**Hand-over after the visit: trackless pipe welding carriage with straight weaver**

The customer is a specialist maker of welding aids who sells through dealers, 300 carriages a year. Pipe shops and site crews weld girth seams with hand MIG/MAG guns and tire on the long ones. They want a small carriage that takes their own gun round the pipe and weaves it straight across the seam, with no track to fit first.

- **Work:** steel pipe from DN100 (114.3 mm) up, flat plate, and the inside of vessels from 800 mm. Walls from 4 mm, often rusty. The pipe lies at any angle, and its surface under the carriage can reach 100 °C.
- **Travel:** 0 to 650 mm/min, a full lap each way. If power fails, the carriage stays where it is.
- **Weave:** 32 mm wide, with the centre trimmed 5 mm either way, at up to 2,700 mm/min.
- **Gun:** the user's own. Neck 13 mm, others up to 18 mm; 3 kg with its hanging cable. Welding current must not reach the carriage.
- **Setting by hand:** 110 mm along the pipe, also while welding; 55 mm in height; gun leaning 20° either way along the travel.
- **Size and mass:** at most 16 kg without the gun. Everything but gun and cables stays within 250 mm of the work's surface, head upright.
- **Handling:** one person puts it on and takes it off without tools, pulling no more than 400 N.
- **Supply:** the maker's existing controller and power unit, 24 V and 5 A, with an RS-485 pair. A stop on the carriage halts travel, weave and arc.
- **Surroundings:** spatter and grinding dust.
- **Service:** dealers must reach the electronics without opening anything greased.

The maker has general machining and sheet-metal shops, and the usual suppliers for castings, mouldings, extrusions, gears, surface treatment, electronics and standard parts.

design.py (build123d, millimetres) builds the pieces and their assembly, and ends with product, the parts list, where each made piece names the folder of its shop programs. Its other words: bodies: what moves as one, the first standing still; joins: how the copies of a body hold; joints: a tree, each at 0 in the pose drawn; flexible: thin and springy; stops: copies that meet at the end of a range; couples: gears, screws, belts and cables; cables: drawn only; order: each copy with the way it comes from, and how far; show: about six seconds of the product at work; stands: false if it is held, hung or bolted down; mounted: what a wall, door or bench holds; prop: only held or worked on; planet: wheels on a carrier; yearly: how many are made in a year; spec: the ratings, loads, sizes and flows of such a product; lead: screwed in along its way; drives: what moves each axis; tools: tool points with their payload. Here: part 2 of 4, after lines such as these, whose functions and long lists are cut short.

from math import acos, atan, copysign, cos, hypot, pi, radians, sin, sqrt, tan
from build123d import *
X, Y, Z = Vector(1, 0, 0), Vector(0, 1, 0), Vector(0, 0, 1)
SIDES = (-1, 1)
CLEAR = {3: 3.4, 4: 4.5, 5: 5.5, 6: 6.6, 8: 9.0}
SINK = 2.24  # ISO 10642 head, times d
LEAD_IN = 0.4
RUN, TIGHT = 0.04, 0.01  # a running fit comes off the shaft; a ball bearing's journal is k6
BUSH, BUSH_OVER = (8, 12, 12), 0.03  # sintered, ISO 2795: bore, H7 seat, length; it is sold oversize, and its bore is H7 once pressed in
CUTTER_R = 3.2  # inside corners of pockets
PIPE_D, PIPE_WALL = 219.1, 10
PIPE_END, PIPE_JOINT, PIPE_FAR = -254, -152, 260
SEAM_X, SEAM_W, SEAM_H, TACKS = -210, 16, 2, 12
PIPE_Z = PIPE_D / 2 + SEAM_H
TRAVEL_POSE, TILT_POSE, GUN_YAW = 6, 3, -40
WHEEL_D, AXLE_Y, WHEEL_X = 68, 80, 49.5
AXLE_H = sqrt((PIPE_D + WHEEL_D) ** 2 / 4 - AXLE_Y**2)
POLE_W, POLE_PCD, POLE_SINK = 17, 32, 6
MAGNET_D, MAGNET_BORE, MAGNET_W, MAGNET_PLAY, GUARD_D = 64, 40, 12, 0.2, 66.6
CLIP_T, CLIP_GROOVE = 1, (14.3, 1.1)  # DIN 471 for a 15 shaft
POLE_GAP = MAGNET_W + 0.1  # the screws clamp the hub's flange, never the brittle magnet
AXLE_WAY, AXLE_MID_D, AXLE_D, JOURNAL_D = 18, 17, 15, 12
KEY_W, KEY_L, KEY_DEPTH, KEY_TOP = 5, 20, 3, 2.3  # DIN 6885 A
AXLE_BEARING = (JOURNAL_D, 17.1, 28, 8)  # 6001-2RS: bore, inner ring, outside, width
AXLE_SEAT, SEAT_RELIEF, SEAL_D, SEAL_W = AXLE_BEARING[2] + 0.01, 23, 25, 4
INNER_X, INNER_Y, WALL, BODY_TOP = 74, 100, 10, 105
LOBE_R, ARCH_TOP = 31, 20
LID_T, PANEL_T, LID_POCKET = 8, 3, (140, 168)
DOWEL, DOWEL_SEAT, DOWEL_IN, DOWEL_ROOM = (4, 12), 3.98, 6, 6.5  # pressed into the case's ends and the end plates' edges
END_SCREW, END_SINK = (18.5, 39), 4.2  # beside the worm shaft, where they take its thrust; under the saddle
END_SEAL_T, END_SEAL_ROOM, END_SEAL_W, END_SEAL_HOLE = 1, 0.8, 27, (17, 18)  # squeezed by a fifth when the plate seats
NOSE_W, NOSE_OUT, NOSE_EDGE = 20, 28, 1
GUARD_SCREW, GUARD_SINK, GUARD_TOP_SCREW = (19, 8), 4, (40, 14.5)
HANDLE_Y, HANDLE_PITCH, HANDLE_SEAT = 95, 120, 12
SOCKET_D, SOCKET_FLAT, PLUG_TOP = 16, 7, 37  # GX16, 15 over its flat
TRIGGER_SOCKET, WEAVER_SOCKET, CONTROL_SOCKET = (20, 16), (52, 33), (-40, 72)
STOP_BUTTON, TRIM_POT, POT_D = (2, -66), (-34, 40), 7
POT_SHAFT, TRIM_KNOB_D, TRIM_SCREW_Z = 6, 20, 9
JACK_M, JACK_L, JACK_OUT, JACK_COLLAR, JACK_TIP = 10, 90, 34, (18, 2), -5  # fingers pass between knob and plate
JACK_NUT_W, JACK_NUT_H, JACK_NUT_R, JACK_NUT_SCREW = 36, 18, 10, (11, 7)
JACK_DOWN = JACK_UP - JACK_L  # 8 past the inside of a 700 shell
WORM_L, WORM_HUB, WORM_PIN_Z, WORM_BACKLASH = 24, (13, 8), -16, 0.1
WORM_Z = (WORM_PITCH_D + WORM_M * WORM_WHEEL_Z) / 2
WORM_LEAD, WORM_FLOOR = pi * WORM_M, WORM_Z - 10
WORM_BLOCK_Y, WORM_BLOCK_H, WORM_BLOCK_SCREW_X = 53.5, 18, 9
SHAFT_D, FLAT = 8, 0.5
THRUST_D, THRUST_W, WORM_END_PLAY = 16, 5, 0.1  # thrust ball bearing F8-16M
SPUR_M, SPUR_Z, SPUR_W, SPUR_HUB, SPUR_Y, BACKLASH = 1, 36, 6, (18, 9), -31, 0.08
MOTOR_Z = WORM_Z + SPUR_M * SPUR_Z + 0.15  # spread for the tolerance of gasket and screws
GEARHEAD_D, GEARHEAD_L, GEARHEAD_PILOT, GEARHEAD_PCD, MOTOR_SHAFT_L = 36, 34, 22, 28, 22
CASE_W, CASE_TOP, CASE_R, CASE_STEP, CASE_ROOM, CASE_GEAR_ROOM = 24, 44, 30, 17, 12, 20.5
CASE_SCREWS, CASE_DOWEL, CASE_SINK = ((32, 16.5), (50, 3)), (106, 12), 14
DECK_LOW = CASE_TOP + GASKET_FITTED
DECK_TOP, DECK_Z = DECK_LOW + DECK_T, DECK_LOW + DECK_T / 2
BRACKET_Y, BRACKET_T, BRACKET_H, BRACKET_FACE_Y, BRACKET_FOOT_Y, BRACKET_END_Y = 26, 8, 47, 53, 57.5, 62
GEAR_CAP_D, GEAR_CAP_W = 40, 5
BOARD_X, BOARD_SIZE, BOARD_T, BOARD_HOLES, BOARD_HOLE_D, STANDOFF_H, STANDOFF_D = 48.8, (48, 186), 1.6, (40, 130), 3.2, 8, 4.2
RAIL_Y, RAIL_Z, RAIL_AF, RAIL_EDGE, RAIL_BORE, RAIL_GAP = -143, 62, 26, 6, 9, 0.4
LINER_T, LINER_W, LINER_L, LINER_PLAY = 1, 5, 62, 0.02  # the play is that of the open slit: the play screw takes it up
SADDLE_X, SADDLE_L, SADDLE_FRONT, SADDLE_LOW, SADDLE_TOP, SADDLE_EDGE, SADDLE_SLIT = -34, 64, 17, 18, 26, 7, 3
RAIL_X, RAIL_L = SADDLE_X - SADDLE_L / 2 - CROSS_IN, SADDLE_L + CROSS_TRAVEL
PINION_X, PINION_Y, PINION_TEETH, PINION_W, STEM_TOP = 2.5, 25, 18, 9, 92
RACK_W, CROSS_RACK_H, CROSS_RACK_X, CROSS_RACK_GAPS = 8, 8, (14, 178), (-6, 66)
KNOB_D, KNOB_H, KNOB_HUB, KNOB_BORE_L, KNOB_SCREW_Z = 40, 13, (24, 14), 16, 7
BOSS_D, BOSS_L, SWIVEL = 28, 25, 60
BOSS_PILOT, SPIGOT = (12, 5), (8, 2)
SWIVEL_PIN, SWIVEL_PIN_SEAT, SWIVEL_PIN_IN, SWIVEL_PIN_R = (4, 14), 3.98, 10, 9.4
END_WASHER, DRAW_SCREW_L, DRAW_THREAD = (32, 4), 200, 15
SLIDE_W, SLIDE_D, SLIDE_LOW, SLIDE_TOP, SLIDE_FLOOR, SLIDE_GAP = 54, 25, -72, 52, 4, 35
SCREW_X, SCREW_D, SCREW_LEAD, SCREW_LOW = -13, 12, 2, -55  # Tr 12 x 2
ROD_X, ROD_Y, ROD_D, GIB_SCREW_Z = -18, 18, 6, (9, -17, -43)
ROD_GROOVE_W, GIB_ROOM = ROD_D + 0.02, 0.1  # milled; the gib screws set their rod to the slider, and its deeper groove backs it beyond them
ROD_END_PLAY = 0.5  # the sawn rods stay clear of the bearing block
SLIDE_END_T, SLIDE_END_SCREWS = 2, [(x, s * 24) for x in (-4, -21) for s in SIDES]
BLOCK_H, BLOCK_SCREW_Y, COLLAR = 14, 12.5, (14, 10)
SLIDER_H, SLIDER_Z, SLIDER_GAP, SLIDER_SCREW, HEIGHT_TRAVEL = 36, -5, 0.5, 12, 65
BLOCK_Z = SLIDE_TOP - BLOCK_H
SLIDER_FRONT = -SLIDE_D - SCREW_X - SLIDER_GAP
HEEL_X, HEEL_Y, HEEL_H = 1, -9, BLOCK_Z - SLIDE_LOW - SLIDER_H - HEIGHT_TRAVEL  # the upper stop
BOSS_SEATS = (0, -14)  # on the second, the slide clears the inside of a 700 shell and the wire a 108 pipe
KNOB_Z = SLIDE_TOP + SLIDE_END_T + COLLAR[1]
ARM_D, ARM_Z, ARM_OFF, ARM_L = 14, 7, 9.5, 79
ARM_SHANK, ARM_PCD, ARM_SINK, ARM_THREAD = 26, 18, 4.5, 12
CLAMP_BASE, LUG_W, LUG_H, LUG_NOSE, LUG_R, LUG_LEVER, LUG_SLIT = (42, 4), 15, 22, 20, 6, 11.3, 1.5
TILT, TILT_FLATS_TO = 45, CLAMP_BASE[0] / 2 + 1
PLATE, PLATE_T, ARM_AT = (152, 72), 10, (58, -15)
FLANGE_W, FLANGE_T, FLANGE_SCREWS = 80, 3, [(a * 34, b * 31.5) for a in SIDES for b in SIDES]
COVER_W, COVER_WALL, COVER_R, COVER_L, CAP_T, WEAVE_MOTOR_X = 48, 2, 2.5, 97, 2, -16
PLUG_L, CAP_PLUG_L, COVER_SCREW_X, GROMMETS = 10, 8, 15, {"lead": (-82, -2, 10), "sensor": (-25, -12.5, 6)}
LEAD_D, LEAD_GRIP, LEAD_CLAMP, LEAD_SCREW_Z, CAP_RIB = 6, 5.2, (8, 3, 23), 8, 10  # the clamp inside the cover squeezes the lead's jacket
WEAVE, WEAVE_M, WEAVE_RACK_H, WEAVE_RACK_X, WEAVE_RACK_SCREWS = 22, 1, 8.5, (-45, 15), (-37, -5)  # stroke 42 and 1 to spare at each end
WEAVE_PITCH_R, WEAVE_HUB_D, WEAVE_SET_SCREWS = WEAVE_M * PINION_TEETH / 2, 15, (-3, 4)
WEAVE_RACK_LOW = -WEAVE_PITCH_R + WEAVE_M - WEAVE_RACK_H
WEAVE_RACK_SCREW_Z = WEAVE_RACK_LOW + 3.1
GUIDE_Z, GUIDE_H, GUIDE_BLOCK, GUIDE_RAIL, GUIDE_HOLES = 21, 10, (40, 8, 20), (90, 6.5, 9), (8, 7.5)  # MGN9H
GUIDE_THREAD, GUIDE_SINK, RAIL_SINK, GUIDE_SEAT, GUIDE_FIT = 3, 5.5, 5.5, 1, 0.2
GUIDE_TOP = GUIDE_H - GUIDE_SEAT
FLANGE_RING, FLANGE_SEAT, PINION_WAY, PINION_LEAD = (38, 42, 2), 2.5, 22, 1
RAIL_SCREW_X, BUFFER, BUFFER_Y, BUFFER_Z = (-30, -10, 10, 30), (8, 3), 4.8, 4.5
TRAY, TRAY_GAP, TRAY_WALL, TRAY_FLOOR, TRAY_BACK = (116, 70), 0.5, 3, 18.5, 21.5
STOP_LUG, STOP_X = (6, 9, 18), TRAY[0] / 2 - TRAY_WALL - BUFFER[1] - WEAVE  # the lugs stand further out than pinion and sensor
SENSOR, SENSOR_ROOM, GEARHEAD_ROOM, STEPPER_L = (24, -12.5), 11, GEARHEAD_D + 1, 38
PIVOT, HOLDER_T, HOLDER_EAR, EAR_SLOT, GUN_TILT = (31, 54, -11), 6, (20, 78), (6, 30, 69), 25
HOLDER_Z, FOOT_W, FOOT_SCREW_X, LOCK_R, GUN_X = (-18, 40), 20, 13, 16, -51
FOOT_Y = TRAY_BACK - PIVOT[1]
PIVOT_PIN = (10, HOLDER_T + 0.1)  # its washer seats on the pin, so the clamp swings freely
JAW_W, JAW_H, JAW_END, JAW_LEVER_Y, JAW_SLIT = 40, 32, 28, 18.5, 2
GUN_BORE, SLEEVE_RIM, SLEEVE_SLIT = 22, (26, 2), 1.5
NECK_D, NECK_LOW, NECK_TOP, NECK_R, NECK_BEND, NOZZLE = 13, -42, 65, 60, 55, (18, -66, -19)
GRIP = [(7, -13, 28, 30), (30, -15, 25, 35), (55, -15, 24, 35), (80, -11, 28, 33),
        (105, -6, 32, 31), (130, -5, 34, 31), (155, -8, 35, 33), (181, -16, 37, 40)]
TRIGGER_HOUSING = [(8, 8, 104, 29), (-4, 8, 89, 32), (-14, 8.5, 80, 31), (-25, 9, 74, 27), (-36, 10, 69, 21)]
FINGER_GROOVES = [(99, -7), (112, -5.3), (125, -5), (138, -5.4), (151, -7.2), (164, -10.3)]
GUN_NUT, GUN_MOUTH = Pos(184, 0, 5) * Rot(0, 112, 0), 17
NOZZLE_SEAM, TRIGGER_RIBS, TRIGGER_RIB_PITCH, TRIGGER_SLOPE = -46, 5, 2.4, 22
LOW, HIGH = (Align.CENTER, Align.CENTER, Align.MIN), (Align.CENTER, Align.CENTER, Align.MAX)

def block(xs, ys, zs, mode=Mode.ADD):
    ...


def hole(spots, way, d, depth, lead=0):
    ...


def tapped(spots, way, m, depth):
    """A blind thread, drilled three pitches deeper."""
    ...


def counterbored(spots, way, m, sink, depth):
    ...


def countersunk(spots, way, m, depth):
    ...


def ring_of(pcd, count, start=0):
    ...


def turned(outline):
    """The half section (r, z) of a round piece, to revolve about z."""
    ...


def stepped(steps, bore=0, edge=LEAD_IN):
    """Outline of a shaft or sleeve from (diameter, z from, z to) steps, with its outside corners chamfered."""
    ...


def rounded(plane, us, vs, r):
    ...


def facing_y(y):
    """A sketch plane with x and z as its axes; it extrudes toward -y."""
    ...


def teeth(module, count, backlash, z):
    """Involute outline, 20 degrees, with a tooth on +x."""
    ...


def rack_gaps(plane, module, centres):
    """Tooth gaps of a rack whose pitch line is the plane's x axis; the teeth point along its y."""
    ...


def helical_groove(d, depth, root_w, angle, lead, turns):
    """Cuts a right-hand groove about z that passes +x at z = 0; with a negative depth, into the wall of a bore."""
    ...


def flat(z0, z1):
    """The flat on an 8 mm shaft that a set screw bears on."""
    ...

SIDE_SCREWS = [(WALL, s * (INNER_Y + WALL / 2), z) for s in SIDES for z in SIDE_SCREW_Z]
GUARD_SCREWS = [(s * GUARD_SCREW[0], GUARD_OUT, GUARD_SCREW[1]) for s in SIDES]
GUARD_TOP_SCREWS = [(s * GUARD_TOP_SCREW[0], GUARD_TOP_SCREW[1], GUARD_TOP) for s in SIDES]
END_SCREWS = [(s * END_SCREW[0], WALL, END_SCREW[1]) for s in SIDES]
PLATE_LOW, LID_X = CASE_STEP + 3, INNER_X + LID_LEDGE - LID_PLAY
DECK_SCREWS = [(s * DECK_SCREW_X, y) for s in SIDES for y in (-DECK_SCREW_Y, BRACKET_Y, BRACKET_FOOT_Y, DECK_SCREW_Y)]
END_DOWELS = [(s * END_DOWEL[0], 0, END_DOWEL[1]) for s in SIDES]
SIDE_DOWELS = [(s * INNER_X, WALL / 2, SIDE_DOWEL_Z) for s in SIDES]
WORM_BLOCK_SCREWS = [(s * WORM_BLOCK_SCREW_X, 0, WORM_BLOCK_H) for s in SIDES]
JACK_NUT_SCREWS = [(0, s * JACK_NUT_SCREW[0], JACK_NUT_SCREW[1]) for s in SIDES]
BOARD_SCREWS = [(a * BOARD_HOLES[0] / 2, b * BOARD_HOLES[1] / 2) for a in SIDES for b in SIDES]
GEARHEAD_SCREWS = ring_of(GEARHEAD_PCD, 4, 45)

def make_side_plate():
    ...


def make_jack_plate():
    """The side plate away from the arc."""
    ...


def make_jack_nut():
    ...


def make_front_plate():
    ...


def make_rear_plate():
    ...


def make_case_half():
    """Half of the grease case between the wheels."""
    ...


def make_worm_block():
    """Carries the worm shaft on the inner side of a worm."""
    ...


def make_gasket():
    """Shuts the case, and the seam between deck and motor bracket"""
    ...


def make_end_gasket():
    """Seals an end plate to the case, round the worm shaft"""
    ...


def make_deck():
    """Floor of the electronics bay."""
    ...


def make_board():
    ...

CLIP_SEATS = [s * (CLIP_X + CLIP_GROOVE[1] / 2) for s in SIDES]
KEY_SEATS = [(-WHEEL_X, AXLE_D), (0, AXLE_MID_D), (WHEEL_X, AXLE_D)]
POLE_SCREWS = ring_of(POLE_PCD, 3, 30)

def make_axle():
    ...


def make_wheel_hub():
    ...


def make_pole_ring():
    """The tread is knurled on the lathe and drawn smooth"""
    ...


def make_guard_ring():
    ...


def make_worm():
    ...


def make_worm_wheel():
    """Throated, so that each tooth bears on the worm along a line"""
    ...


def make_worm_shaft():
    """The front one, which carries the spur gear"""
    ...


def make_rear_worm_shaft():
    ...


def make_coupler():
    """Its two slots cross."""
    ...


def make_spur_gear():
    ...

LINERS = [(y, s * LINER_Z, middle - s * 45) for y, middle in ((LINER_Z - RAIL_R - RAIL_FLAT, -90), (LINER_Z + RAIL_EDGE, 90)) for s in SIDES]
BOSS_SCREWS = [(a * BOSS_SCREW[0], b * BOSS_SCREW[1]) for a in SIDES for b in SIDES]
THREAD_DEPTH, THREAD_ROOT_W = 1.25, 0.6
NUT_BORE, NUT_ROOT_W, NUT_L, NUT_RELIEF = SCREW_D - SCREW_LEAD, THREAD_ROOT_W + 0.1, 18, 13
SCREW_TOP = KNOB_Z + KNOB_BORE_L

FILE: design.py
HEIGHT_SCREW = stepped([(SCREW_D, SCREW_LOW, BLOCK_Z - 0.2), (SHAFT_D - RUN, BLOCK_Z - 0.2, SCREW_TOP)])
COLLAR_PIN_Z = KNOB_Z - COLLAR[1] / 2
SCREW_COLLAR = stepped([(COLLAR[0], 0, COLLAR[1])], SHAFT_D)
SLIDER_SCREWS = [(a * SLIDER_SCREW, b * SLIDER_SCREW) for a in SIDES for b in SIDES]
ROD_SEAT_D = ROD_D + 0.05
ROD_FLOORS = (-ROD_Y - ROD_D / 2 - GIB_ROOM, ROD_Y + ROD_D / 2)


def slide_section():
    with BuildSketch() as section:
        Rectangle(SLIDE_D, SLIDE_W, align=(Align.MAX, Align.CENTER))
        with Locations((-SLIDE_FLOOR, 0)):
            Rectangle(SLIDE_D, SLIDE_GAP, align=(Align.MAX, Align.CENTER), mode=Mode.SUBTRACT)
        fillet(section.vertices().filter_by(lambda v: abs(v.Y) > SLIDE_GAP / 2 + 1), 1)
    return section.sketch


def make_slide_body():
    with BuildPart() as body:
        extrude(slide_section().moved(Pos(0, 0, SLIDE_LOW)), SLIDE_TOP - SLIDE_LOW, dir=Z)
        block([ROD_X + s * ROD_GROOVE_W / 2 for s in SIDES], ROD_FLOORS, (SLIDE_LOW, SLIDE_TOP), Mode.SUBTRACT)
        hole([(0, 0, z) for z in BOSS_SEATS], -X, SPIGOT[0], SLIDE_FLOOR)
        countersunk([(-SLIDE_FLOOR, y, seat + z) for seat in BOSS_SEATS for y, z in BOSS_SCREWS], X, 4, SLIDE_FLOOR)
        hole([(ROD_X, -SLIDE_W / 2, z) for z in GIB_SCREW_Z], Y, 4, (SLIDE_W - SLIDE_GAP) / 2)
        tapped([(x, y, SLIDE_TOP) for x, y in SLIDE_END_SCREWS], -Z, 3, 7.5)
        tapped([(x, y, SLIDE_LOW) for x, y in SLIDE_END_SCREWS], Z, 3, 7.5)
    return body.part


def make_slide_end():
    with BuildPart() as end:
        extrude(rounded(Plane.XY, (-SLIDE_D, 0), (-SLIDE_W / 2, SLIDE_W / 2), 1), SLIDE_END_T)
        hole([(x, y, 0) for x, y in SLIDE_END_SCREWS] + [(SCREW_X, s * BLOCK_SCREW_Y, 0) for s in SIDES], Z, CLEAR[3], SLIDE_END_T)
        hole([(SCREW_X, 0, 0)], Z, SHAFT_D + 0.5, SLIDE_END_T)
    return end.part


def make_bearing_block():
    back, side = -SLIDE_FLOOR - SCREW_X - SLIDER_GAP, SLIDE_GAP / 2 - 0.2
    with BuildPart() as bearing:
        block((-SLIDE_D - SCREW_X, back), (-side, side), (0, BLOCK_H))
        block((HEEL_X, back), (-side, HEEL_Y), (-HEEL_H, 0))
        hole([(0, 0, 0)], Z, BUSH[1], BUSH[2], LEAD_IN)
        hole([(0, 0, 0)], Z, SHAFT_D + 0.5, BLOCK_H)
        tapped([(0, s * BLOCK_SCREW_Y, BLOCK_H) for s in SIDES], -Z, 3, 7.5)
    return bearing.part


def make_guide_rod():
    with BuildPart() as rod:
        Cylinder(ROD_D / 2, BLOCK_Z - SLIDE_LOW - ROD_END_PLAY, align=LOW)
    return rod.part


def make_height_screw():
    with BuildPart() as screw:
        revolve(turned(HEIGHT_SCREW), Axis.Z)
        flat(KNOB_Z + 2, SCREW_TOP)
        hole([(SHAFT_D, 0, COLLAR_PIN_Z)], -X, 3, 2 * SHAFT_D)
        helical_groove(SCREW_D, THREAD_DEPTH, THREAD_ROOT_W, 30, SCREW_LEAD, range(SCREW_LOW // SCREW_LEAD - 1, BLOCK_Z // SCREW_LEAD + 1))
    return screw.part


def make_screw_collar():
    with BuildPart() as collar:
        revolve(turned(SCREW_COLLAR), Axis.Z)
        hole([(COLLAR[0] / 2, 0, COLLAR[1] / 2)], -X, 3, COLLAR[0])
    return collar.part


def make_slider():
    half, side = SLIDER_H / 2, SLIDE_GAP / 2 - SLIDER_GAP
    with BuildPart() as slider:
        block((SLIDER_FRONT, -SLIDE_FLOOR - SCREW_X - SLIDER_GAP), (-side, side), (-half, half))
        hole([(ROD_X - SCREW_X, s * ROD_Y, half) for s in SIDES], -Z, ROD_SEAT_D, SLIDER_H)
        hole([(0, 0, half)], -Z, NUT_BORE, NUT_L)
        hole([(0, 0, -half)], Z, NUT_RELIEF, SLIDER_H - NUT_L)
        tapped([(SLIDER_FRONT, y, z) for y, z in SLIDER_SCREWS], X, 3, 7.5)
        helical_groove(NUT_BORE, -THREAD_DEPTH, NUT_ROOT_W, 30, SCREW_LEAD, range(-1, NUT_L // SCREW_LEAD + 1))  # Tr 12 x 2
    return slider.part


def make_arm_clamp():
    back = ARM_OFF + CLAMP_BASE[1]
    with BuildPart() as clamp:
        block((ARM_OFF, back), (-CLAMP_BASE[0] / 2, CLAMP_BASE[0] / 2), (-ARM_Z - SLIDER_H / 2, -ARM_Z + SLIDER_H / 2))
        block((-LUG_NOSE, ARM_OFF), (-LUG_W / 2, LUG_W / 2), (-LUG_H / 2, LUG_H / 2))
        fillet(clamp.edges().filter_by(Axis.Z).group_by(Axis.X)[0], LUG_R)
        hole([(0, LUG_W / 2, 0)], -Y, ARM_D, LUG_W, LEAD_IN)
        block((-LUG_NOSE, 0), (-LUG_W / 2, LUG_W / 2), (-LUG_SLIT / 2, LUG_SLIT / 2), Mode.SUBTRACT)
        hole([(-LUG_LEVER, 0, LUG_H / 2)], -Z, CLEAR[6], LUG_H / 2)
        hole([(-LUG_LEVER, 0, 0)], -Z, 6, LUG_H / 2)
        countersunk([(ARM_OFF, y, z - ARM_Z) for y, z in SLIDER_SCREWS], X, 3, CLAMP_BASE[1])
    return clamp.part


# ---------------------------------------------------------------- weaver

ARM_END = -LUG_W / 2 - 0.1
WEAVER_ARM = stepped([(ARM_D - RUN, ARM_END, -ARM_END), (ARM_SHANK, -ARM_END, ARM_L), (SPIGOT[0] - 0.02, ARM_L, ARM_L + SPIGOT[1])])
ARM_SCREWS = ring_of(ARM_PCD, 4, 45)
GUIDE_SCREWS = [(a * GUIDE_HOLES[0], s * GUIDE_Z + b * GUIDE_HOLES[1]) for s in SIDES for a in SIDES for b in SIDES]
RAIL_SCREWS = [(x, TRAY_BACK, s * GUIDE_Z) for s in SIDES for x in RAIL_SCREW_X]
PLUG_W = COVER_W - 2 * COVER_WALL - 0.2
WEAVE_GAPS = [WEAVE_MOTOR_X + k * pi * WEAVE_M for k in range(-9, 10)]
WEAVE_PINION = [(WEAVE_HUB_D, 0.5 - PLATE_T, GUIDE_H + 0.3), (WEAVE_M * (PINION_TEETH + 2), GUIDE_H + 0.3, TRAY_FLOOR - 0.5)]


def make_weaver_arm():
    on_flat = lambda s, out: Vector(s * out, ARM_OFF).rotate(Axis.Z, -s * TILT)
    with BuildPart() as arm:
        revolve(turned(WEAVER_ARM), Axis.Z)
        with BuildSketch(Plane.XY.offset(TILT_FLATS_TO)):  # two flats land on the clamp's base and end the tilt
            with BuildLine():
                ThreePointArc(on_flat(-1, 0), (0, ARM_OFF - 1), on_flat(1, 0))
                Polyline(on_flat(1, 0), on_flat(1, ARM_D), (ARM_SHANK, ARM_SHANK), (-ARM_SHANK, ARM_SHANK), on_flat(-1, ARM_D), on_flat(-1, 0))
            make_face()
        extrude(amount=TILT_FLATS_TO, dir=-Z, mode=Mode.SUBTRACT)
        tapped([(0, 0, ARM_END)], Z, 8, ARM_THREAD)
        tapped([(x, y, ARM_L) for x, y in ARM_SCREWS], -Z, 4, 10)
    return arm.part


def make_weaver_plate():
    motor = [(WEAVE_MOTOR_X, -PLATE_T, 0)]
    with BuildPart() as plate:
        block((-PLATE[0] / 2, PLATE[0] / 2), (-PLATE_T, 0), (-PLATE[1] / 2, PLATE[1] / 2))
        for s in SIDES:  # the tray's buffers land on these lugs
            block((s * (STOP_X - STOP_LUG[0]), s * STOP_X), (0, STOP_LUG[1]), (-STOP_LUG[2] / 2, STOP_LUG[2] / 2))
        hole(motor, Y, PINION_WAY, PLATE_T + STOP_LUG[1])
        hole(motor, Y, FLANGE_RING[1], FLANGE_SEAT, LEAD_IN)  # H7 for the flange's ring
        long, wide = GUIDE_BLOCK[0] / 2 + CUTTER_R + 0.3, (GUIDE_BLOCK[2] + GUIDE_FIT) / 2
        for z in (s * (GUIDE_Z - GUIDE_FIT / 2) for s in SIDES):  # each guide block lies with its datum side against its seat's outer wall
            extrude(rounded(facing_y(0), (-long, long), (z - wide, z + wide), CUTTER_R), GUIDE_SEAT, mode=Mode.SUBTRACT)
        counterbored([(x, -PLATE_T, z) for x, z in GUIDE_SCREWS], Y, 3, GUIDE_SINK, PLATE_T)
        counterbored([(ARM_AT[0] + x, 0, ARM_AT[1] + z) for x, z in ARM_SCREWS], -Y, 4, ARM_SINK, PLATE_T)
        hole([(x, -PLATE_T, z) for x, z in FLANGE_SCREWS], Y, 4, PLATE_T)
        hole([(ARM_AT[0], -PLATE_T, ARM_AT[1])], Y, SPIGOT[0], PLATE_T, LEAD_IN)
        hole([(SENSOR[0], -PLATE_T, SENSOR[1])], Y, 5, PLATE_T)  # M5 x 0.5
    return plate.part


def make_motor_flange():
    half = PLUG_W / 2
    with BuildPart() as flange:
        block((-FLANGE_W / 2, FLANGE_W / 2), (-FLANGE_T, 0), (-PLATE[1] / 2, PLATE[1] / 2))
        extrude(rounded(facing_y(-FLANGE_T), (WEAVE_MOTOR_X - half, WEAVE_MOTOR_X + half), (-half, half), 3), PLUG_L)
        with BuildSketch(facing_y(FLANGE_RING[2])):  # this ring centres the pinion in the weaver plate
            with Locations((WEAVE_MOTOR_X, 0)):
                Circle((FLANGE_RING[1] - RUN) / 2)
                Circle(FLANGE_RING[0] / 2, mode=Mode.SUBTRACT)
        extrude(amount=FLANGE_RING[2])
        hole([(WEAVE_MOTOR_X, -FLANGE_T, 0)], -Y, GEARHEAD_ROOM, PLUG_L)
        hole([(WEAVE_MOTOR_X, 0, 0)], -Y, GEARHEAD_PILOT, FLANGE_T)
        hole([(WEAVE_MOTOR_X + x, 0, z) for x, z in GEARHEAD_SCREWS], -Y, CLEAR[3], FLANGE_T)
        hole([(x, 0, z) for x, z in FLANGE_SCREWS], -Y, CLEAR[4], FLANGE_T)
        hole([(SENSOR[0], 0, SENSOR[1])], -Y, SENSOR_ROOM, FLANGE_T)
        tapped([(WEAVE_MOTOR_X + s * COVER_SCREW_X, -FLANGE_T - PLUG_L / 2, -half) for s in SIDES], Z, 3, 5.5)
    return flange.part


def make_motor_cover():
    half = COVER_W / 2
    with BuildPart() as cover:
        with BuildSketch(Plane.XZ):
            RectangleRounded(COVER_W, COVER_W, COVER_R)
            RectangleRounded(COVER_W - 2 * COVER_WALL, COVER_W - 2 * COVER_WALL, COVER_R - COVER_WALL, mode=Mode.SUBTRACT)
        extrude(amount=COVER_L)
        hole([(s * COVER_SCREW_X, y, -half) for s in SIDES for y in (-PLUG_L / 2, PLUG_L / 2 - COVER_L)], Z, CLEAR[3], COVER_WALL)
        for y, z, d in GROMMETS.values():
            hole([(half, y, z)], -X, d, COVER_WALL)
    return cover.part


def make_cover_cap():
    half = PLUG_W / 2
    with BuildPart() as cap:
        extrude(rounded(Plane.XZ, (-COVER_W / 2, COVER_W / 2), (-COVER_W / 2, COVER_W / 2), COVER_R), CAP_T)
        extrude(rounded(facing_y(CAP_PLUG_L), (-half, half), (-half, half), 3), CAP_PLUG_L)
        for s in SIDES:  # the rib between the pockets carries the lead's clamp
            extrude(rounded(facing_y(CAP_PLUG_L), (s * CAP_RIB / 2, s * (half - 2.5)), (9 - half, half - 2.5), 5.5), CAP_PLUG_L, mode=Mode.SUBTRACT)
        tapped([(0, CAP_PLUG_L, GROMMETS["lead"][1] + s * LEAD_SCREW_Z) for s in SIDES], -Y, 3, 6)
        tapped([(s * COVER_SCREW_X, PLUG_L / 2, -half) for s in SIDES], Z, 3, 5.5)
    return cap.part


def make_tray():
    """The upper rail lies against its groove's outer wall and the rack against its pocket's wall, which sets the mesh."""
    x, z = (v / 2 for v in TRAY)
    inside = (TRAY_WALL - x, x - TRAY_WALL)
    with BuildPart() as tray:
        extrude(rounded(facing_y(TRAY_BACK), (-x, x), (-z, z), 3), TRAY_BACK - TRAY_GAP)
        extrude(rounded(facing_y(GUIDE_TOP - GUIDE_SEAT), inside, (TRAY_WALL - z, z - TRAY_WALL), CUTTER_R), GUIDE_H, mode=Mode.SUBTRACT)
        for middle, wide in ((GUIDE_Z - GUIDE_FIT / 2, GUIDE_RAIL[2] + GUIDE_FIT), (-GUIDE_Z, GUIDE_RAIL[2] + 1)):
            extrude(rounded(facing_y(GUIDE_TOP), inside, (middle - wide / 2, middle + wide / 2), 2.1), GUIDE_SEAT, mode=Mode.SUBTRACT)
        extrude(rounded(facing_y(TRAY_FLOOR), inside, (WEAVE_RACK_LOW, 12), CUTTER_R), TRAY_FLOOR, mode=Mode.SUBTRACT)
        counterbored(RAIL_SCREWS, -Y, 4, RAIL_SINK, TRAY_BACK - GUIDE_TOP)
        hole([(x, TRAY_BACK, WEAVE_RACK_SCREW_Z) for x in WEAVE_RACK_SCREWS], -Y, CLEAR[3], TRAY_BACK - TRAY_FLOOR)
        hole([(PIVOT[0] + FOOT_SCREW_X, TRAY_BACK, s * GUIDE_Z) for s in SIDES], -Y, 5, TRAY_BACK - GUIDE_TOP)
    return tray.part


def make_weave_rack():
    with BuildPart() as rack:
        block(WEAVE_RACK_X, (-RACK_W, 0), (WEAVE_RACK_LOW, WEAVE_RACK_LOW + WEAVE_RACK_H))
        extrude(rack_gaps(Plane.XZ.shift_origin((0, 0, -WEAVE_PITCH_R)), WEAVE_M, WEAVE_GAPS), RACK_W, both=True, mode=Mode.SUBTRACT)
        hole([(x, 0, WEAVE_RACK_SCREW_Z) for x in WEAVE_RACK_SCREWS], -Y, 3, RACK_W)
    return rack.part


def make_weave_pinion():
    (_, low, step), (tip_d, _, top) = WEAVE_PINION
    with BuildPart() as pinion:
        revolve(turned(stepped([(WEAVE_HUB_D, low, top)], SHAFT_D)), Axis.Z)
        extrude(teeth(WEAVE_M, PINION_TEETH, BACKLASH, step), top - step, dir=Z)
        lead_in = [(tip_d / 2 - PINION_LEAD, top), (tip_d / 2 + 1, top - PINION_LEAD - 1), (tip_d / 2 + 1, top)]  # the teeth find their way into the rack
        revolve(turned(lead_in), Axis.Z, mode=Mode.SUBTRACT)
        hole([(0, 0, top)], -Z, SHAFT_D, top - low, LEAD_IN)
        hole([(WEAVE_HUB_D / 2, 0, z) for z in WEAVE_SET_SCREWS], -X, 3, WEAVE_HUB_D / 2)
    return pinion.part


# ---------------------------------------------------------------- gun holder

FOOT_SCREWS = [(FOOT_SCREW_X, FOOT_Y + HOLDER_T, s * GUIDE_Z - PIVOT[2]) for s in SIDES]
SLEEVE = stepped([(GUN_BORE - RUN, -JAW_H / 2, JAW_H / 2), (SLEEVE_RIM[0], JAW_H / 2, JAW_H / 2 + SLEEVE_RIM[1])], NECK_D)


def make_gun_holder():
    (ear_w, ear_top), (slot_w, slot_low, slot_top) = HOLDER_EAR, EAR_SLOT
    with BuildPart() as holder:
        with BuildSketch(Plane.YZ) as side:
            Polygon((FOOT_Y, HOLDER_Z[0]), (ear_w / 2, HOLDER_Z[0]), (ear_w / 2, ear_top), (-ear_w / 2, ear_top),
                    (-ear_w / 2, HOLDER_Z[1]), (FOOT_Y, HOLDER_Z[1]), align=None)
            fillet(side.vertices().filter_by(lambda v: v.X > FOOT_Y + 1), ear_w / 2 - 1)
            with Locations((0, (slot_low + slot_top) / 2)):  # takes a strap for the gun's leads
                SlotOverall(slot_top - slot_low, slot_w, rotation=90, mode=Mode.SUBTRACT)
            with BuildLine(mode=Mode.PRIVATE) as path:
                CenterArc((0, 0), LOCK_R, 180 - GUN_TILT + 0.9, 2 * GUN_TILT - 1.8)
            SlotArc(path.line.edge(), CLEAR[5], mode=Mode.SUBTRACT)
        extrude(amount=HOLDER_T)
        block((0, FOOT_W), (FOOT_Y, FOOT_Y + HOLDER_T), HOLDER_Z)
        hole([(0, 0, 0)], X, PIVOT_PIN[0], HOLDER_T, LEAD_IN)
        hole(FOOT_SCREWS, -Y, CLEAR[5], HOLDER_T)
    return holder.part


def make_gun_clamp():
    x, back, tang = JAW_W / 2, -GUN_BORE / 2 - 5, -LOCK_R - 6
    with BuildPart() as clamp:
        with BuildSketch(Plane.XY.offset(-JAW_H / 2)) as plan:
            Polygon((-x, back), (x - 6, back), (x, tang), (-GUN_X, tang), (-GUN_X, 7), (x, 7), (x, JAW_END), (-x, JAW_END), align=None)
            fillet(plan.vertices().filter_by(lambda v: abs(v.X + x) < 0.1 and v.Y < 0), 14)
            fillet(plan.vertices().filter_by(lambda v: 0 < v.X < x + 1 and v.Y < 8), 6.5)
        extrude(amount=JAW_H)
        with Locations(Plane.YZ.offset(-GUN_X)):
            Cylinder((PIVOT_PIN[0] - RUN) / 2, PIVOT_PIN[1], align=LOW)
        hole([(0, 0, JAW_H / 2)], -Z, GUN_BORE, JAW_H, LEAD_IN)
        block((-JAW_SLIT / 2, JAW_SLIT / 2), (0, JAW_END), (-JAW_H / 2, JAW_H / 2), Mode.SUBTRACT)
        hole([(-x, JAW_LEVER_Y, 0)], X, CLEAR[6], x)
        hole([(0, JAW_LEVER_Y, 0)], X, 6, x)
        tapped([(PIVOT_PIN[1] - GUN_X, 0, 0)], -X, 6, 20)
        tapped([(-GUN_X, -LOCK_R, 0)], -X, 5, 11)
    return clamp.part


def make_sleeve():
    """Keeps the welding current out of the carriage"""
    with BuildPart() as sleeve:
        revolve(turned(SLEEVE), Axis.Z)
        block((-SLEEVE_SLIT / 2, SLEEVE_SLIT / 2), (0, SLEEVE_RIM[0]), (-JAW_H, JAW_H), Mode.SUBTRACT)
    return sleeve.part


# ---------------------------------------------------------------- bought parts

def make_round(outline):
    with BuildPart() as part:
        revolve(turned(outline), Axis.Z)
    return part.part


def make_ring(bore, outside, low, top):
    return make_round([(bore / 2, low), (outside / 2, low), (outside / 2, top), (bore / 2, top)])


def make_screw(kind, m, length):
    r, tip = m / 2, 0.1 * m
    head, key = {
        "cap": ([(0.75 * m + 0.5, 0), (0.75 * m + 0.5, 0.9 * m), (0.65 * m + 0.5, m)], 0.8 * m),
        "button": ([(min(0.95 * m, 7), 0), (min(0.95 * m, 7), 0.08 * m), (0.8 * m, 0.27 * m), (0.6 * m, 0.44 * m), (0.39 * m, 0.55 * m)], 0.6 * m),
        "pan": ([(m - 0.2 * (m == 3), 0), (m - 0.2 * (m == 3), 0.35 * m), (0.82 * m, 0.62 * m), (0.58 * m, 0.78 * m)], 0),
        "sunk": ([(SINK * r, 0)], 0.62 * m),
        "set": ([], 0.5 * m)}[kind]
    top = head[-1][1] if head else 0
    with BuildPart() as screw:
        revolve(turned([(0, -length), (r - tip, -length), (r, tip - length), (r, r - SINK * r if kind == "sunk" else 0), *head, (0, top)]), Axis.Z)
        with BuildSketch(Plane.XY.offset(top)):
            if key:
                RegularPolygon(key / 2, 6, major_radius=False)
            else:
                Rectangle(m, 0.22 * m)
                Rectangle(0.22 * m, m)
        extrude(amount=-0.45 * m, mode=Mode.SUBTRACT)
    return screw.part


def make_dowel(d, length):
    return make_round(stepped([(d, 0, length)], edge=0.3))


def make_nut(m, across, height):
    with BuildPart() as nut:
        with BuildSketch():
            RegularPolygon(across / 2, 6, major_radius=False)
        extrude(amount=height)
        hole([(0, 0, 0)], Z, m, height)
    return nut.part


def make_key():
    with BuildPart() as key:
        with BuildSketch(Plane.YZ):
            SlotOverall(KEY_L, KEY_W, rotation=90)
        extrude(amount=KEY_W)
    return key.part


def make_circlip():
    """DIN 471 for a 15 shaft, as it sits in its groove."""
    r = CLIP_GROOVE[0] / 2
    with BuildPart() as clip:
        with BuildSketch():
            with Locations((-0.6, 0)):
                Circle(r + 1.6)
            with Locations((r + 1.2, 0)):
                RectangleRounded(3.8, 8.4, 1.2)
            Circle(r, mode=Mode.SUBTRACT)
            Rectangle(AXLE_D, 1.6, align=(Align.MIN, Align.CENTER), mode=Mode.SUBTRACT)
            with Locations(*((r + 1.4, s * 2.5) for s in SIDES)):
                Circle(0.85, mode=Mode.SUBTRACT)
        extrude(amount=CLIP_T / 2, both=True)
    return clip.part


def make_shaft_seal():
    r, lip = SEAL_D / 2, AXLE_MID_D / 2
    return make_round([(lip + 0.6, 0), (r, 0), (r, -SEAL_W), (r - 1, -SEAL_W), (r - 1, -1), (lip + 1.6, -1), (lip + 1.2, -3.2), (lip, -2.8)])


def make_gear_cap():
    """Rubber-cased end cap; its closed face is z = 0."""
    r = GEAR_CAP_D / 2
    return make_round([(0, 0), (r, 0), (r, 0.6 - GEAR_CAP_W), (r - 0.4, -GEAR_CAP_W), (r - 1.5, -GEAR_CAP_W), (r - 1.5, -1.5), (0, -1.5)])


def make_liner():
    """Its PTFE face is z = 0."""
    with BuildPart() as liner:
        Box(LINER_L, LINER_W, LINER_T, align=HIGH)
    return liner.part


def gearhead(motor_l):
    """36 mm planetary head: pilot 22, four M3 on 28; its face is z = 0."""
    with BuildPart() as head:
        revolve(turned(stepped([(GEARHEAD_D, -GEARHEAD_L - motor_l, 0), (GEARHEAD_PILOT, 0, 2)])), Axis.Z)
        hole([(0, 0, 2)], -Z, SHAFT_D + 0.05, 12)
        hole([(x, y, 0) for x, y in GEARHEAD_SCREWS], -Z, 3, 6)
    return head.part


def make_travel_motor():
    with BuildPart() as motor:
        add(gearhead(57))
        with Locations((0, 0, -GEARHEAD_L - 57)):
            Cylinder(15, 16, align=HIGH)  # Hall encoder
    return motor.part

def make_weave_motor():
    with BuildPart() as motor:
        add(gearhead(0.5))
        with BuildSketch(Plane.XY.offset(-GEARHEAD_L)) as frame:  # NEMA 17
            Rectangle(42.3, 42.3)
            chamfer(frame.vertices(), 5)
        extrude(amount=-STEPPER_L)
        add(make_ring(11, 14, -GEARHEAD_L - STEPPER_L - 1.5, -GEARHEAD_L - STEPPER_L))  # the leads come out of the rear face
    return motor.part


def make_motor_shaft():
    with BuildPart() as shaft:
        revolve(turned(stepped([(SHAFT_D, -10, MOTOR_SHAFT_L)])), Axis.Z)
        flat(6, MOTOR_SHAFT_L)
    return shaft.part


def guide_way(play):
    """Section of a 9 mm ball-guide rail, with its two raceways."""
    _, high, wide = GUIDE_RAIL
    with BuildSketch(Plane.YZ) as section:
        with Locations((GUIDE_H - high / 2, 0)):
            Rectangle(high + 2 * play, wide + 2 * play)
        with Locations(*((GUIDE_H - high + 2, s * wide / 2) for s in SIDES)):
            Circle(1 - play, mode=Mode.SUBTRACT)
    return section.sketch


def make_guide_block():
    long, high, wide = GUIDE_BLOCK
    with BuildPart() as guide:
        block((-long / 2, long / 2), (0, high), (-wide / 2, wide / 2))
        extrude(guide_way(0.03), long, both=True, mode=Mode.SUBTRACT)
        hole([(a * GUIDE_HOLES[0], 0, b * GUIDE_HOLES[1]) for a in SIDES for b in SIDES], Y, 3, GUIDE_THREAD)
    return guide.part


def make_guide_rail():
    with BuildPart() as rail:
        extrude(guide_way(0), GUIDE_RAIL[0] / 2, both=True)
        hole([(x, GUIDE_H, 0) for x in RAIL_SCREW_X], -Y, 4, GUIDE_RAIL[1])
    return rail.part


def make_handle():
    with BuildPart() as handle:
        with BuildSketch(Plane.XZ) as side:
            Polygon((-67, 0), (67, 0), (67, 15), (53, 38), (-53, 38), (-67, 15), align=None)
            fillet(side.vertices().filter_by(lambda v: v.Y > 1), 5)
            with Locations((0, 11.5)):
                RectangleRounded(100, 40, 2.5, mode=Mode.SUBTRACT)
        extrude(amount=10, both=True)
        chamfer(handle.edges().filter_by(lambda e: abs(e.center().Y) > 9 and e.center().Z > 0.1), 1)
        hole([(s * HANDLE_PITCH / 2, 0, 0) for s in SIDES], Z, CLEAR[6], HANDLE_SEAT)
        for s in SIDES:
            extrude(rounded(Plane.XY.offset(HANDLE_SEAT), (s * 54, s * 65.6), (-5.6, 5.6), 2), 30, mode=Mode.SUBTRACT)
    return handle.part


def lobed_grip(z):
    with BuildPart() as grip:
        with BuildSketch(Plane.XY.offset(z)) as rim:
            Circle(KNOB_D / 2)
            with PolarLocations(KNOB_D / 2 + 6.5, 7):
                Circle(9, mode=Mode.SUBTRACT)
            fillet(rim.vertices(), 2)
        extrude(amount=KNOB_H)
        chamfer(grip.edges().group_by(Axis.Z)[-1], 1)
    return grip.part


def make_knob():
    hub_d, hub_h = KNOB_HUB
    with BuildPart() as knob:
        add(lobed_grip(hub_h))
        Cylinder(hub_d / 2, hub_h, align=LOW)
        hole([(0, 0, 0)], Z, SHAFT_D, KNOB_BORE_L)
        hole([(hub_d / 2, 0, KNOB_SCREW_Z)], -X, 4, hub_d / 2)
    return knob.part


def make_jack_screw():
    """Flat knob screw with a brass tip."""
    (collar_d, collar_h), r = JACK_COLLAR, JACK_M / 2
    with BuildPart() as screw:
        add(lobed_grip(collar_h))
        revolve(turned([(0, -JACK_L), (r - 2, -JACK_L), (r - 1, 1 - JACK_L), (r - 1, 2 - JACK_L), (r, 3 - JACK_L), (r, 0),
                        (collar_d / 2, 0), (collar_d / 2, collar_h), (0, collar_h)]), Axis.Z)
    return screw.part


def make_lever(stud):
    """Adjustable clamping lever, 63 long: it bears on z = 0 and its handle points along +x."""
    with BuildPart() as lever:
        revolve(turned([(0, -stud), (2.4, -stud), (3, 0.6 - stud), (3, 0), (6.5, 0), (6.5, 3), (8, 3), (8.5, 5), (8.3, 12),
                        (7.3, 24), (6.3, 25), (4.6, 25), (4.6, 23.5), (3.8, 23.5), (3.8, 26), (0, 26)]), Axis.Z)
        for x, z, wide, high in ((5, 18.5, 11, 11), (61, 34.5, 9, 7.5), (63, 35.3, 6.5, 5)):
            with BuildSketch(Plane.YZ.offset(x)):
                with Locations((0, z)):
                    RectangleRounded(wide, high, 1.8)
        loft(ruled=True)
        with BuildSketch(Plane.XY.offset(26)):
            RegularPolygon(1.5, 6, major_radius=False)
        extrude(amount=-2, mode=Mode.SUBTRACT)
    return lever.part


def make_socket():
    """GX16 panel socket; the panel's face is z = 0."""
    with BuildPart() as socket:
        revolve(turned([(0, -12), (4.5, -12), (4.5, -8), (8, -8), (8, 0), (9.5, 0), (9.5, 2), (8, 2), (8, 8), (0, 8)]), Axis.Z)
        block((SOCKET_FLAT, SOCKET_D), (-SOCKET_D, SOCKET_D), (-8, 0), Mode.SUBTRACT)
    return socket.part


def make_plug():
    return make_round([(0, 8), (8, 8), (8, 2.5), (9.2, 2.5), (9.2, 11), (7.5, 11), (7.5, 28), (6, 31), (6, PLUG_TOP), (0, PLUG_TOP)])


def make_stop_button():
    with BuildPart() as button:
        with BuildSketch(Plane.XZ):
            with BuildLine():
                Polyline((0, 15), (0, -28), (7.5, -28), (7.5, -10), (8, -10), (8, 0), (10, 0), (10, 3), (7, 3), (7, 5), (14, 5), (14, 10))
                TangentArc((0, 15), (14, 10), tangent=(1, 0))
            make_face()
        revolve(axis=Axis.Z)
    return button.part


def make_trim_pot():
    return make_round([(0, -PANEL_T - 10), (8.5, -PANEL_T - 10), (8.5, -PANEL_T), (POT_D / 2, -PANEL_T), (POT_D / 2, 4), (POT_SHAFT / 2, 4), (POT_SHAFT / 2, 14), (0, 14)])


def make_trim_knob():
    with BuildPart() as knob:
        with Locations((0, 0, 3)):
            Cylinder(TRIM_KNOB_D / 2, 16, align=LOW)
        fillet(knob.edges().group_by(Axis.Z)[-1], 6)
        fillet(knob.edges().group_by(Axis.Z)[0], 3)
        hole([(0, 0, 3)], Z, POT_SHAFT, 11)
        hole([(0, 0, 3)], Z, 9, 2)
        hole([(TRIM_KNOB_D / 2, 0, TRIM_SCREW_Z)], -X, 3, TRIM_KNOB_D / 2)
    return knob.part


def make_grommet(d):
    r, bore = d / 2, d / 2 - 1.8
    return make_round([(bore, 1.5), (r + 1.5, 1.5), (r + 1.5, 0), (r, 0), (r, -COVER_WALL), (r + 1, -COVER_WALL), (r, -COVER_WALL - 1.2), (bore, -COVER_WALL - 1.2)])


def make_lead_clamp():
    """Cable saddle: its feet stand on z = 0, and the lead runs along x."""
    (wide, thick, long), rise = LEAD_CLAMP, LEAD_GRIP - LEAD_D / 2
    with BuildPart() as clamp:
        with BuildSketch(Plane.YZ):
            Rectangle(long, 2 * thick)
            SlotCenterToCenter(2 * rise, LEAD_D + 4, rotation=90)
            SlotCenterToCenter(2 * rise, LEAD_D, rotation=90, mode=Mode.SUBTRACT)
        extrude(amount=wide / 2, both=True)
        split(bisect_by=Plane.XY)
        hole([(0, s * LEAD_SCREW_Z, 0) for s in SIDES], Z, CLEAR[3], thick)
    return clamp.part


def make_gun_neck():
    with BuildPart() as neck:
        with BuildLine(Plane.XZ):
            Line((0, NECK_LOW), (0, NECK_TOP))
            JernArc((0, NECK_TOP), (0, 1), NECK_R, -NECK_BEND)
        with BuildSketch(Plane.XY.offset(NECK_LOW)):
            Circle(NECK_D / 2)
        sweep()
        revolve(turned([(0, NECK_LOW), (3, NECK_LOW), (3, -62), (2, -65), (0.6, -65), (0.6, -73), (0, -73)]), Axis.Z)  # contact tip and wire
    return neck.part


def make_gun_nozzle():
    d, low, top = NOZZLE
    seam = [(d / 2, NOZZLE_SEAM - 0.5), (d / 2 - 0.4, NOZZLE_SEAM), (d / 2, NOZZLE_SEAM + 0.5)]  # where the copper cone meets its insulated sleeve
    return make_round([(6, low), (d / 2 - 1.5, low), (d / 2, low + 12), *seam, (d / 2, top - 1), (d / 2 - 1, top), (NECK_D / 2, top),
                       (NECK_D / 2, NECK_LOW), (7.5, NECK_LOW - 2), (7.5, low + 12)])


def make_gun_handle():
    with BuildPart() as handle:
        for x, low, top, wide in GRIP:
            with BuildSketch(Plane.YZ.offset(x)):
                with Locations((0, (low + top) / 2)):
                    RectangleRounded(wide, top - low, 0.44 * wide)
        loft()
        fillet([edge for end in handle.faces().filter_by(GeomType.PLANE).filter_by(Axis.X) for edge in end.edges()], 3)
        for z, front, rear, wide in TRIGGER_HOUSING:
            with BuildSketch(Plane.XY.offset(z)):
                with Locations(((front + rear) / 2, 0)):
                    RectangleRounded(rear - front, wide, 0.3 * wide)
        loft()
        with BuildSketch(Plane.XZ):
            Polygon((0, -33), (21, -28), (61, -28), (65, -37), (65, -45), (0, -45), align=None)
            with Locations(*((x, z - 7.2) for x, z in FINGER_GROOVES)):
                Circle(8)
        extrude(amount=20, both=True, mode=Mode.SUBTRACT)
        with Locations(Plane.YZ):
            Cone(13, 14.5, 9, align=LOW)
        with BuildSketch(Plane.XZ, mode=Mode.PRIVATE) as nut:  # ball joint and cable nut, with its hollow mouth
            Polygon((0, -7), (13.5, -7), (13.5, 4), (17.5, 4), (17.5, 20), (14.5, 20), (14.5, GUN_MOUTH), (0, GUN_MOUTH), align=None)
            fillet(nut.vertices().group_by(Axis.X)[-1], 2.5)
        add(GUN_NUT * revolve(nut.sketch, Axis.Z, mode=Mode.PRIVATE))
        for s in SIDES:
            hole([(x, s * 21, z) for x, z in ((24, 6), (94, 9), (160, 17))], -s * Y, 6.5, 7)  # screw wells
    return handle.part


def make_gun_trigger():
    with BuildPart() as trigger:
        with BuildSketch(Plane.XZ):
            Polygon((23, -28), (38, -32), (51, -32), (62, -36.5), (63.5, -35), (60.5, -28), align=None)
            with Locations(Pos(51, -32) * Rot(0, 0, -TRIGGER_SLOPE)):  # ribs under the finger
                with Locations(*(((k + 0.5) * TRIGGER_RIB_PITCH, 0) for k in range(TRIGGER_RIBS))):
                    Circle(0.7)
        extrude(amount=7, both=True)
    return trigger.part


def make_pipe():
    return make_ring(PIPE_D - 2 * PIPE_WALL, PIPE_D, PIPE_JOINT, PIPE_FAR)


def make_pipe_end():
    """The bevelled rings that are being joined, with their bead and tacks."""
    r, bore = PIPE_D / 2, PIPE_D / 2 - PIPE_WALL
    with BuildPart() as rings:
        with BuildSketch(Plane.XZ):
            with BuildLine():
                Polyline((r, SEAM_X - SEAM_W / 2), (r, PIPE_END), (bore + 1.5, PIPE_END - 5), (bore, PIPE_END - 5), (bore, PIPE_JOINT),
                         (r - 1.5, PIPE_JOINT), (r, PIPE_JOINT - 1.5), (r, SEAM_X + SEAM_W / 2))
                ThreePointArc((r, SEAM_X + SEAM_W / 2), (r + SEAM_H, SEAM_X), (r, SEAM_X - SEAM_W / 2))
            make_face()
        revolve(axis=Axis.Z)
        with Locations(*((x, y, PIPE_JOINT - 4) for x, y in ring_of(PIPE_D - 3, TACKS, 10))):
            Sphere(3.2)
    return rings.part


# ---------------------------------------------------------------- places

def along(point, axis, mark):
    """Puts a round piece's z along axis, with its x toward mark."""
    return Location(Plane(point, x_dir=mark, z_dir=axis))


def into(point, way):
    """Seats a screw at point, with its shank along way."""
    return Location(Plane(point, z_dir=-way))


def at(frame, *point):
    return [round(v, 4) for v in (frame * Pos(*point)).position]


def toward(frame, way):
    return [round(v, 6) for v in (frame * Pos(way)).position - frame.position]


FLOOR = Pos(0, 0, 0)
PIPE = along((0, 0, PIPE_Z), X, Z)
BODY = Pos(0, 0, PIPE_Z) * Rot(TRAVEL_POSE, 0, 0) * Pos(0, 0, AXLE_H)
HALVES = [BODY * Rot(0, 0, 180), BODY]
SIDE_PLATES = [half * Pos(INNER_X, 0, 0) for half in HALVES]
FRONT, REAR = (half * Pos(0, INNER_Y, 0) for half in HALVES)
LID = BODY * Pos(0, 0, BODY_TOP)
DECK = BODY * Pos(0, 0, DECK_LOW)
BOARD = DECK * Pos(BOARD_X, 0, STANDOFF_H)
JACK_NUT = SIDE_PLATES[1] * Pos(WALL, 0, ARCH_TOP)
JACK = JACK_NUT * Pos(JACK_OUT, 0, JACK_NUT_H - JACK_DOWN)
WORM_BLOCKS = [half * Pos(0, WORM_BLOCK_Y, WORM_FLOOR) for half in HALVES]
AXLES = [BODY * along((0, s * AXLE_Y, 0), X, Z) for s in SIDES]
WHEELS = [axle * Pos(0, 0, s * WHEEL_X) for axle in AXLES for s in SIDES]
POLES = [wheel * Rot(0, turn, 0) * Pos(0, 0, POLE_GAP / 2) * Rot(0, 0, turn / 3) for wheel in WHEELS for turn in (180, 0)]
WORM_LINES = [BODY * along((0, 0, WORM_Z), s * Y, -Z) for s in SIDES]
WORMS = [line * Pos(0, 0, AXLE_Y) for line in WORM_LINES]
TRAVEL_MOTOR = BODY * along((0, BRACKET_T / 2 - BRACKET_Y, MOTOR_Z), -Y, Z)
MOTOR_TURN = Rot(0, 0, 180 + 180 / SPUR_Z)
SPURS = [BODY * along((0, SPUR_Y, WORM_Z), -Y, -Z), BODY * along((0, SPUR_Y, MOTOR_Z), -Y, Z) * MOTOR_TURN]
SOCKETS = [REAR * along((CONTROL_SOCKET[0], WALL, CONTROL_SOCKET[1]), Y, X), LID * Pos(*WEAVER_SOCKET), LID * Pos(*TRIGGER_SOCKET)]
SADDLE = BODY * Pos(SADDLE_X, RAIL_Y, RAIL_Z)
LINER_SEATS = [SADDLE * Pos(0, y, z) * Rot(turn, 0, 0) * Pos(0, 0, -LINER_PLAY) for y, z, turn in LINERS]
PINION = SADDLE * Pos(PINION_X, PINION_Y, 0) * Rot(0, 0, 90)
RAIL = BODY * Pos(RAIL_X, RAIL_Y, RAIL_Z)
BOSS = RAIL * along((0, 0, 0), X, -Z)
SLIDE = RAIL * Pos(-BOSS_L, 0, 0)
SCREW = SLIDE * Pos(SCREW_X, 0, 0)
KNOBS = [PINION * Pos(0, 0, STEM_TOP - KNOB_BORE_L), SCREW * Pos(0, 0, KNOB_Z)]
SLIDER = SCREW * Pos(0, 0, SLIDER_Z)
ARM_CLAMP = SLIDER * Pos(SLIDER_FRONT - CLAMP_BASE[1] - ARM_OFF, 0, ARM_Z)
ARM = ARM_CLAMP * Rot(0, TILT_POSE, 0) * along((0, 0, 0), Y, Z)
WEAVER = ARM_CLAMP * Rot(0, TILT_POSE, 0) * Pos(-ARM_AT[0], ARM_L + PLATE_T, -ARM_AT[1])
FLANGE = WEAVER * Pos(0, -PLATE_T, 0)
COVER = FLANGE * Pos(WEAVE_MOTOR_X, -FLANGE_T, 0)
LEAD_SEAT = COVER * along((0, CAP_PLUG_L - COVER_L, GROMMETS["lead"][1]), Y, X)
WEAVE_MOTOR = COVER * along((0, 0, 0), Y, Z)
GUIDES = [WEAVER * Pos(0, -GUIDE_SEAT, s * GUIDE_Z) for s in SIDES]
WEAVE_GEAR = WEAVER * along((WEAVE_MOTOR_X, 0, 0), Y, Z)
HOLDER = WEAVER * Pos(*PIVOT)
CLAMP = HOLDER * Pos(GUN_X, 0, 0)
GUN = CLAMP * Rot(0, 0, GUN_YAW)
GUN_GRIP = GUN * Pos(NECK_R * (1 - cos(radians(NECK_BEND))), 0, NECK_TOP + NECK_R * sin(radians(NECK_BEND))) * Rot(0, NECK_BEND - 90, 0)

if __name__ == "__main__":
    worm_block, case_half, axle, hub, pole, guard = make_worm_block(), make_case_half(), make_axle(), make_wheel_hub(), make_pole_ring(), make_guard_ring()
    worm, worm_wheel, spur, slide_end, rod = make_worm(), make_worm_wheel(), make_spur_gear(), make_slide_end(), make_guide_rod()
    key, seal, handle, knob, long_lever, motor_shaft = make_key(), make_shaft_seal(), make_handle(), make_knob(), make_lever(32), make_motor_shaft()
    socket, plug, panel_nut, guide_block, guide_rail = make_socket(), make_plug(), make_nut(SOCKET_D, 19, 3), make_guide_block(), make_guide_rail()
    magnet, standoff = make_ring(MAGNET_BORE, MAGNET_D, -MAGNET_W / 2, MAGNET_W / 2), make_ring(3, STANDOFF_D, 0, STANDOFF_H)
    buffer = make_round([(0, 0), (BUFFER[0] / 2, 0), (3.35, -BUFFER[1]), (0, -BUFFER[1])])
    axle_inner, axle_outer = make_ring(*AXLE_BEARING[:2], 0, AXLE_BEARING[3]), make_ring(AXLE_BEARING[1] + 0.6, AXLE_BEARING[2], 0, AXLE_BEARING[3])
    thrust_race, thrust_seat = make_ring(SHAFT_D, THRUST_D - 0.2, 0, THRUST_W / 2), make_ring(SHAFT_D + 0.2, THRUST_D, THRUST_W / 2, THRUST_W)
    bush, swivel_pin, circlip, end_gasket = make_ring(BUSH[0], BUSH[1] + BUSH_OVER, 0, BUSH[2]), make_dowel(*SWIVEL_PIN), make_circlip(), make_end_gasket()
    cap = {size: make_screw("cap", *size) for size in ((3, 6), (3, 10), (3, 12), (3, 16), (3, 25), (4, 12), (4, 14), (4, 20), (4, 25), (4, 55),
                                                       (5, 14), (5, 16), (5, 20), (6, 8), (6, 20), (6, 25), (8, DRAW_SCREW_L))}
    button = {size: make_screw("button", *size) for size in ((3, 5), (3, 6), (3, 8), (4, 10), (4, 20), (8, 12))}
    sunk = {size: make_screw("sunk", *size) for size in ((3, 10), (4, 10))}
    grub = {size: make_screw("set", *size) for size in ((3, 4), (3, 5), (4, 5), (4, 8), (5, 5))}
    pan = {size: make_screw("pan", *size) for size in ((3, 6), (3, 8), (4, 10))}
    dowel, plate_dowel, edge_liner = make_dowel(3, 12), make_dowel(*DOWEL), make_liner()
    axle_seats = [plate * along((0, s * AXLE_Y, 0), X, Z) for plate, order in zip(SIDE_PLATES, ((1, -1), SIDES)) for s in order]
    worm_seats = [plate * along((0, END_SEAL_ROOM, WORM_Z), Y, Z) for plate in (FRONT, REAR)]
    on_flat = SHAFT_D / 2 - FLAT

    assembly = Compound(children=[
        PIPE * make_pipe(),  # Pipe-1
        PIPE * make_pipe_end(),  # Pipe end-1
        *[half * case_half for half in HALVES],  # Case half
        *[half * along((CASE_W, s * AXLE_Y, 0), X, Z) * seal for half in HALVES for s in SIDES],  # Shaft seal
        *[BODY * along((-6, s * CASE_DOWEL[0], CASE_DOWEL[1]), X, Z) * dowel for s in SIDES],  # Case dowel
        *[half * into((CASE_W - CASE_SINK, y, z), -X) * cap[4, 20] for half in HALVES for y, z in CASE_SCREWS],  # Case screw
        *[place * axle for place in AXLES],  # Axle
        *[place * Pos(d / 2 - KEY_DEPTH, 0, z) * key for place in AXLES for z, d in KEY_SEATS],  # Key
        *[place * worm_wheel for place in AXLES],  # Worm wheel
        *[place * Rot(turn, 0, 0) * hub for place, turn in zip(WHEELS, (180, 0) * 2)],  # Wheel hub
        *[place * Pos(0, 0, z) * circlip for place in AXLES for z in CLIP_SEATS],  # Wheel circlip
        *[place * Pos(0, 0, (POLE_GAP - MAGNET_W) / 2) * magnet for place in WHEELS],  # Ring magnet
        *[place * guard for place in WHEELS],  # Guard ring
        *[place * pole for place in POLES],  # Pole ring
        *[place * Pos(x, y, POLE_W - POLE_SINK) * cap[3, 16] for place in POLES for x, y in POLE_SCREWS],  # Pole screw
        WORM_LINES[0] * make_worm_shaft(),  # Worm shaft-1
        WORM_LINES[1] * make_rear_worm_shaft(),  # Rear worm shaft-1
        WORM_LINES[1] * make_coupler(),  # Coupler-1
        *[place * worm for place in WORMS],  # Worm
        *[place * along((-6, 0, WORM_PIN_Z), X, Z) * dowel for place in WORMS],  # Worm pin
        *[place * spur for place in SPURS],  # Spur gear
        *[place * into((on_flat + 5, 0, SPUR_HUB[1] / 2), -X) * grub[5, 5] for place in SPURS],  # Gear set screw
        FRONT * make_front_plate(),  # Front plate-1
        REAR * make_rear_plate(),  # Rear plate-1
        *[plate * along((x, DOWEL_IN, z), -Y, X) * plate_dowel for plate in (FRONT, REAR) for x, _, z in END_DOWELS],  # End dowel
        *[plate * along((x - s * DOWEL_IN, y, z), s * X, Z) * plate_dowel for plate in (FRONT, REAR) for s, (x, y, z) in zip(SIDES, SIDE_DOWELS)],  # Side dowel
        *[place * Pos(0, 0, THRUST_W) * bush for place in worm_seats],  # Worm bush
        *[place * worm_block for place in WORM_BLOCKS],  # Worm block
        *[place * along((0, -BUSH[2] / 2, WORM_Z - WORM_FLOOR), Y, Z) * bush for place in WORM_BLOCKS],  # Block bush
        *[place * Pos(*p) * cap[3, 25] for place in WORM_BLOCKS for p in WORM_BLOCK_SCREWS],  # Worm block screw
        *[place * thrust_race for place in worm_seats],  # Thrust bearing inner
        *[place * thrust_seat for place in worm_seats],  # Thrust bearing outer
        *[plate * into((0, NOSE_OUT, WORM_Z), -Y) * cap[6, 8] for plate in (FRONT, REAR)],  # Oil plug
        *[plate * along((0, END_SEAL_ROOM, (PLATE_LOW + CASE_TOP) / 2), -Y, X) * end_gasket for plate in (FRONT, REAR)],  # End gasket
        *[plate * into((x, y - END_SINK, z), -Y) * cap[4, 14] for plate in (FRONT, REAR) for x, y, z in END_SCREWS],  # End screw
        *[plate * into((x, y - GUARD_SINK, z), -Y) * cap[3, 12] for plate in (FRONT, REAR) for x, y, z in GUARD_SCREWS],  # Guard screw
        *[plate * Pos(*p) * button[3, 5] for plate in (FRONT, REAR) for p in GUARD_TOP_SCREWS],  # Guard top screw
        SIDE_PLATES[0] * make_side_plate(),  # Side plate-1
        SIDE_PLATES[1] * make_jack_plate(),  # Jack plate-1
        JACK_NUT * make_jack_nut(),  # Jack nut-1
        *[JACK_NUT * into((-WALL, y, z), X) * cap[6, 25] for _, y, z in JACK_NUT_SCREWS],  # Jack nut screw
        JACK * make_jack_screw(),  # Jack screw-1
        *[place * axle_inner for place in axle_seats],  # Axle bearing inner
        *[place * axle_outer for place in axle_seats],  # Axle bearing outer
        *[plate * into(p, -X) * button[4, 20] for plate in SIDE_PLATES for p in SIDE_SCREWS],  # Side screw
        BODY * Pos(0, 0, CASE_TOP) * make_gasket(),  # Gasket-1
        DECK * make_deck(),  # Deck-1
        *[BODY * Pos(x, y, DECK_TOP) * button[4, 10] for x, y in DECK_SCREWS],  # Deck screw
        *[BOARD * Pos(x, y, -STANDOFF_H) * standoff for x, y in BOARD_SCREWS],  # Standoff
        BOARD * make_board(),  # Board-1
        *[BOARD * Pos(x, y, BOARD_T) * pan[3, 6] for x, y in BOARD_SCREWS],  # Board screw
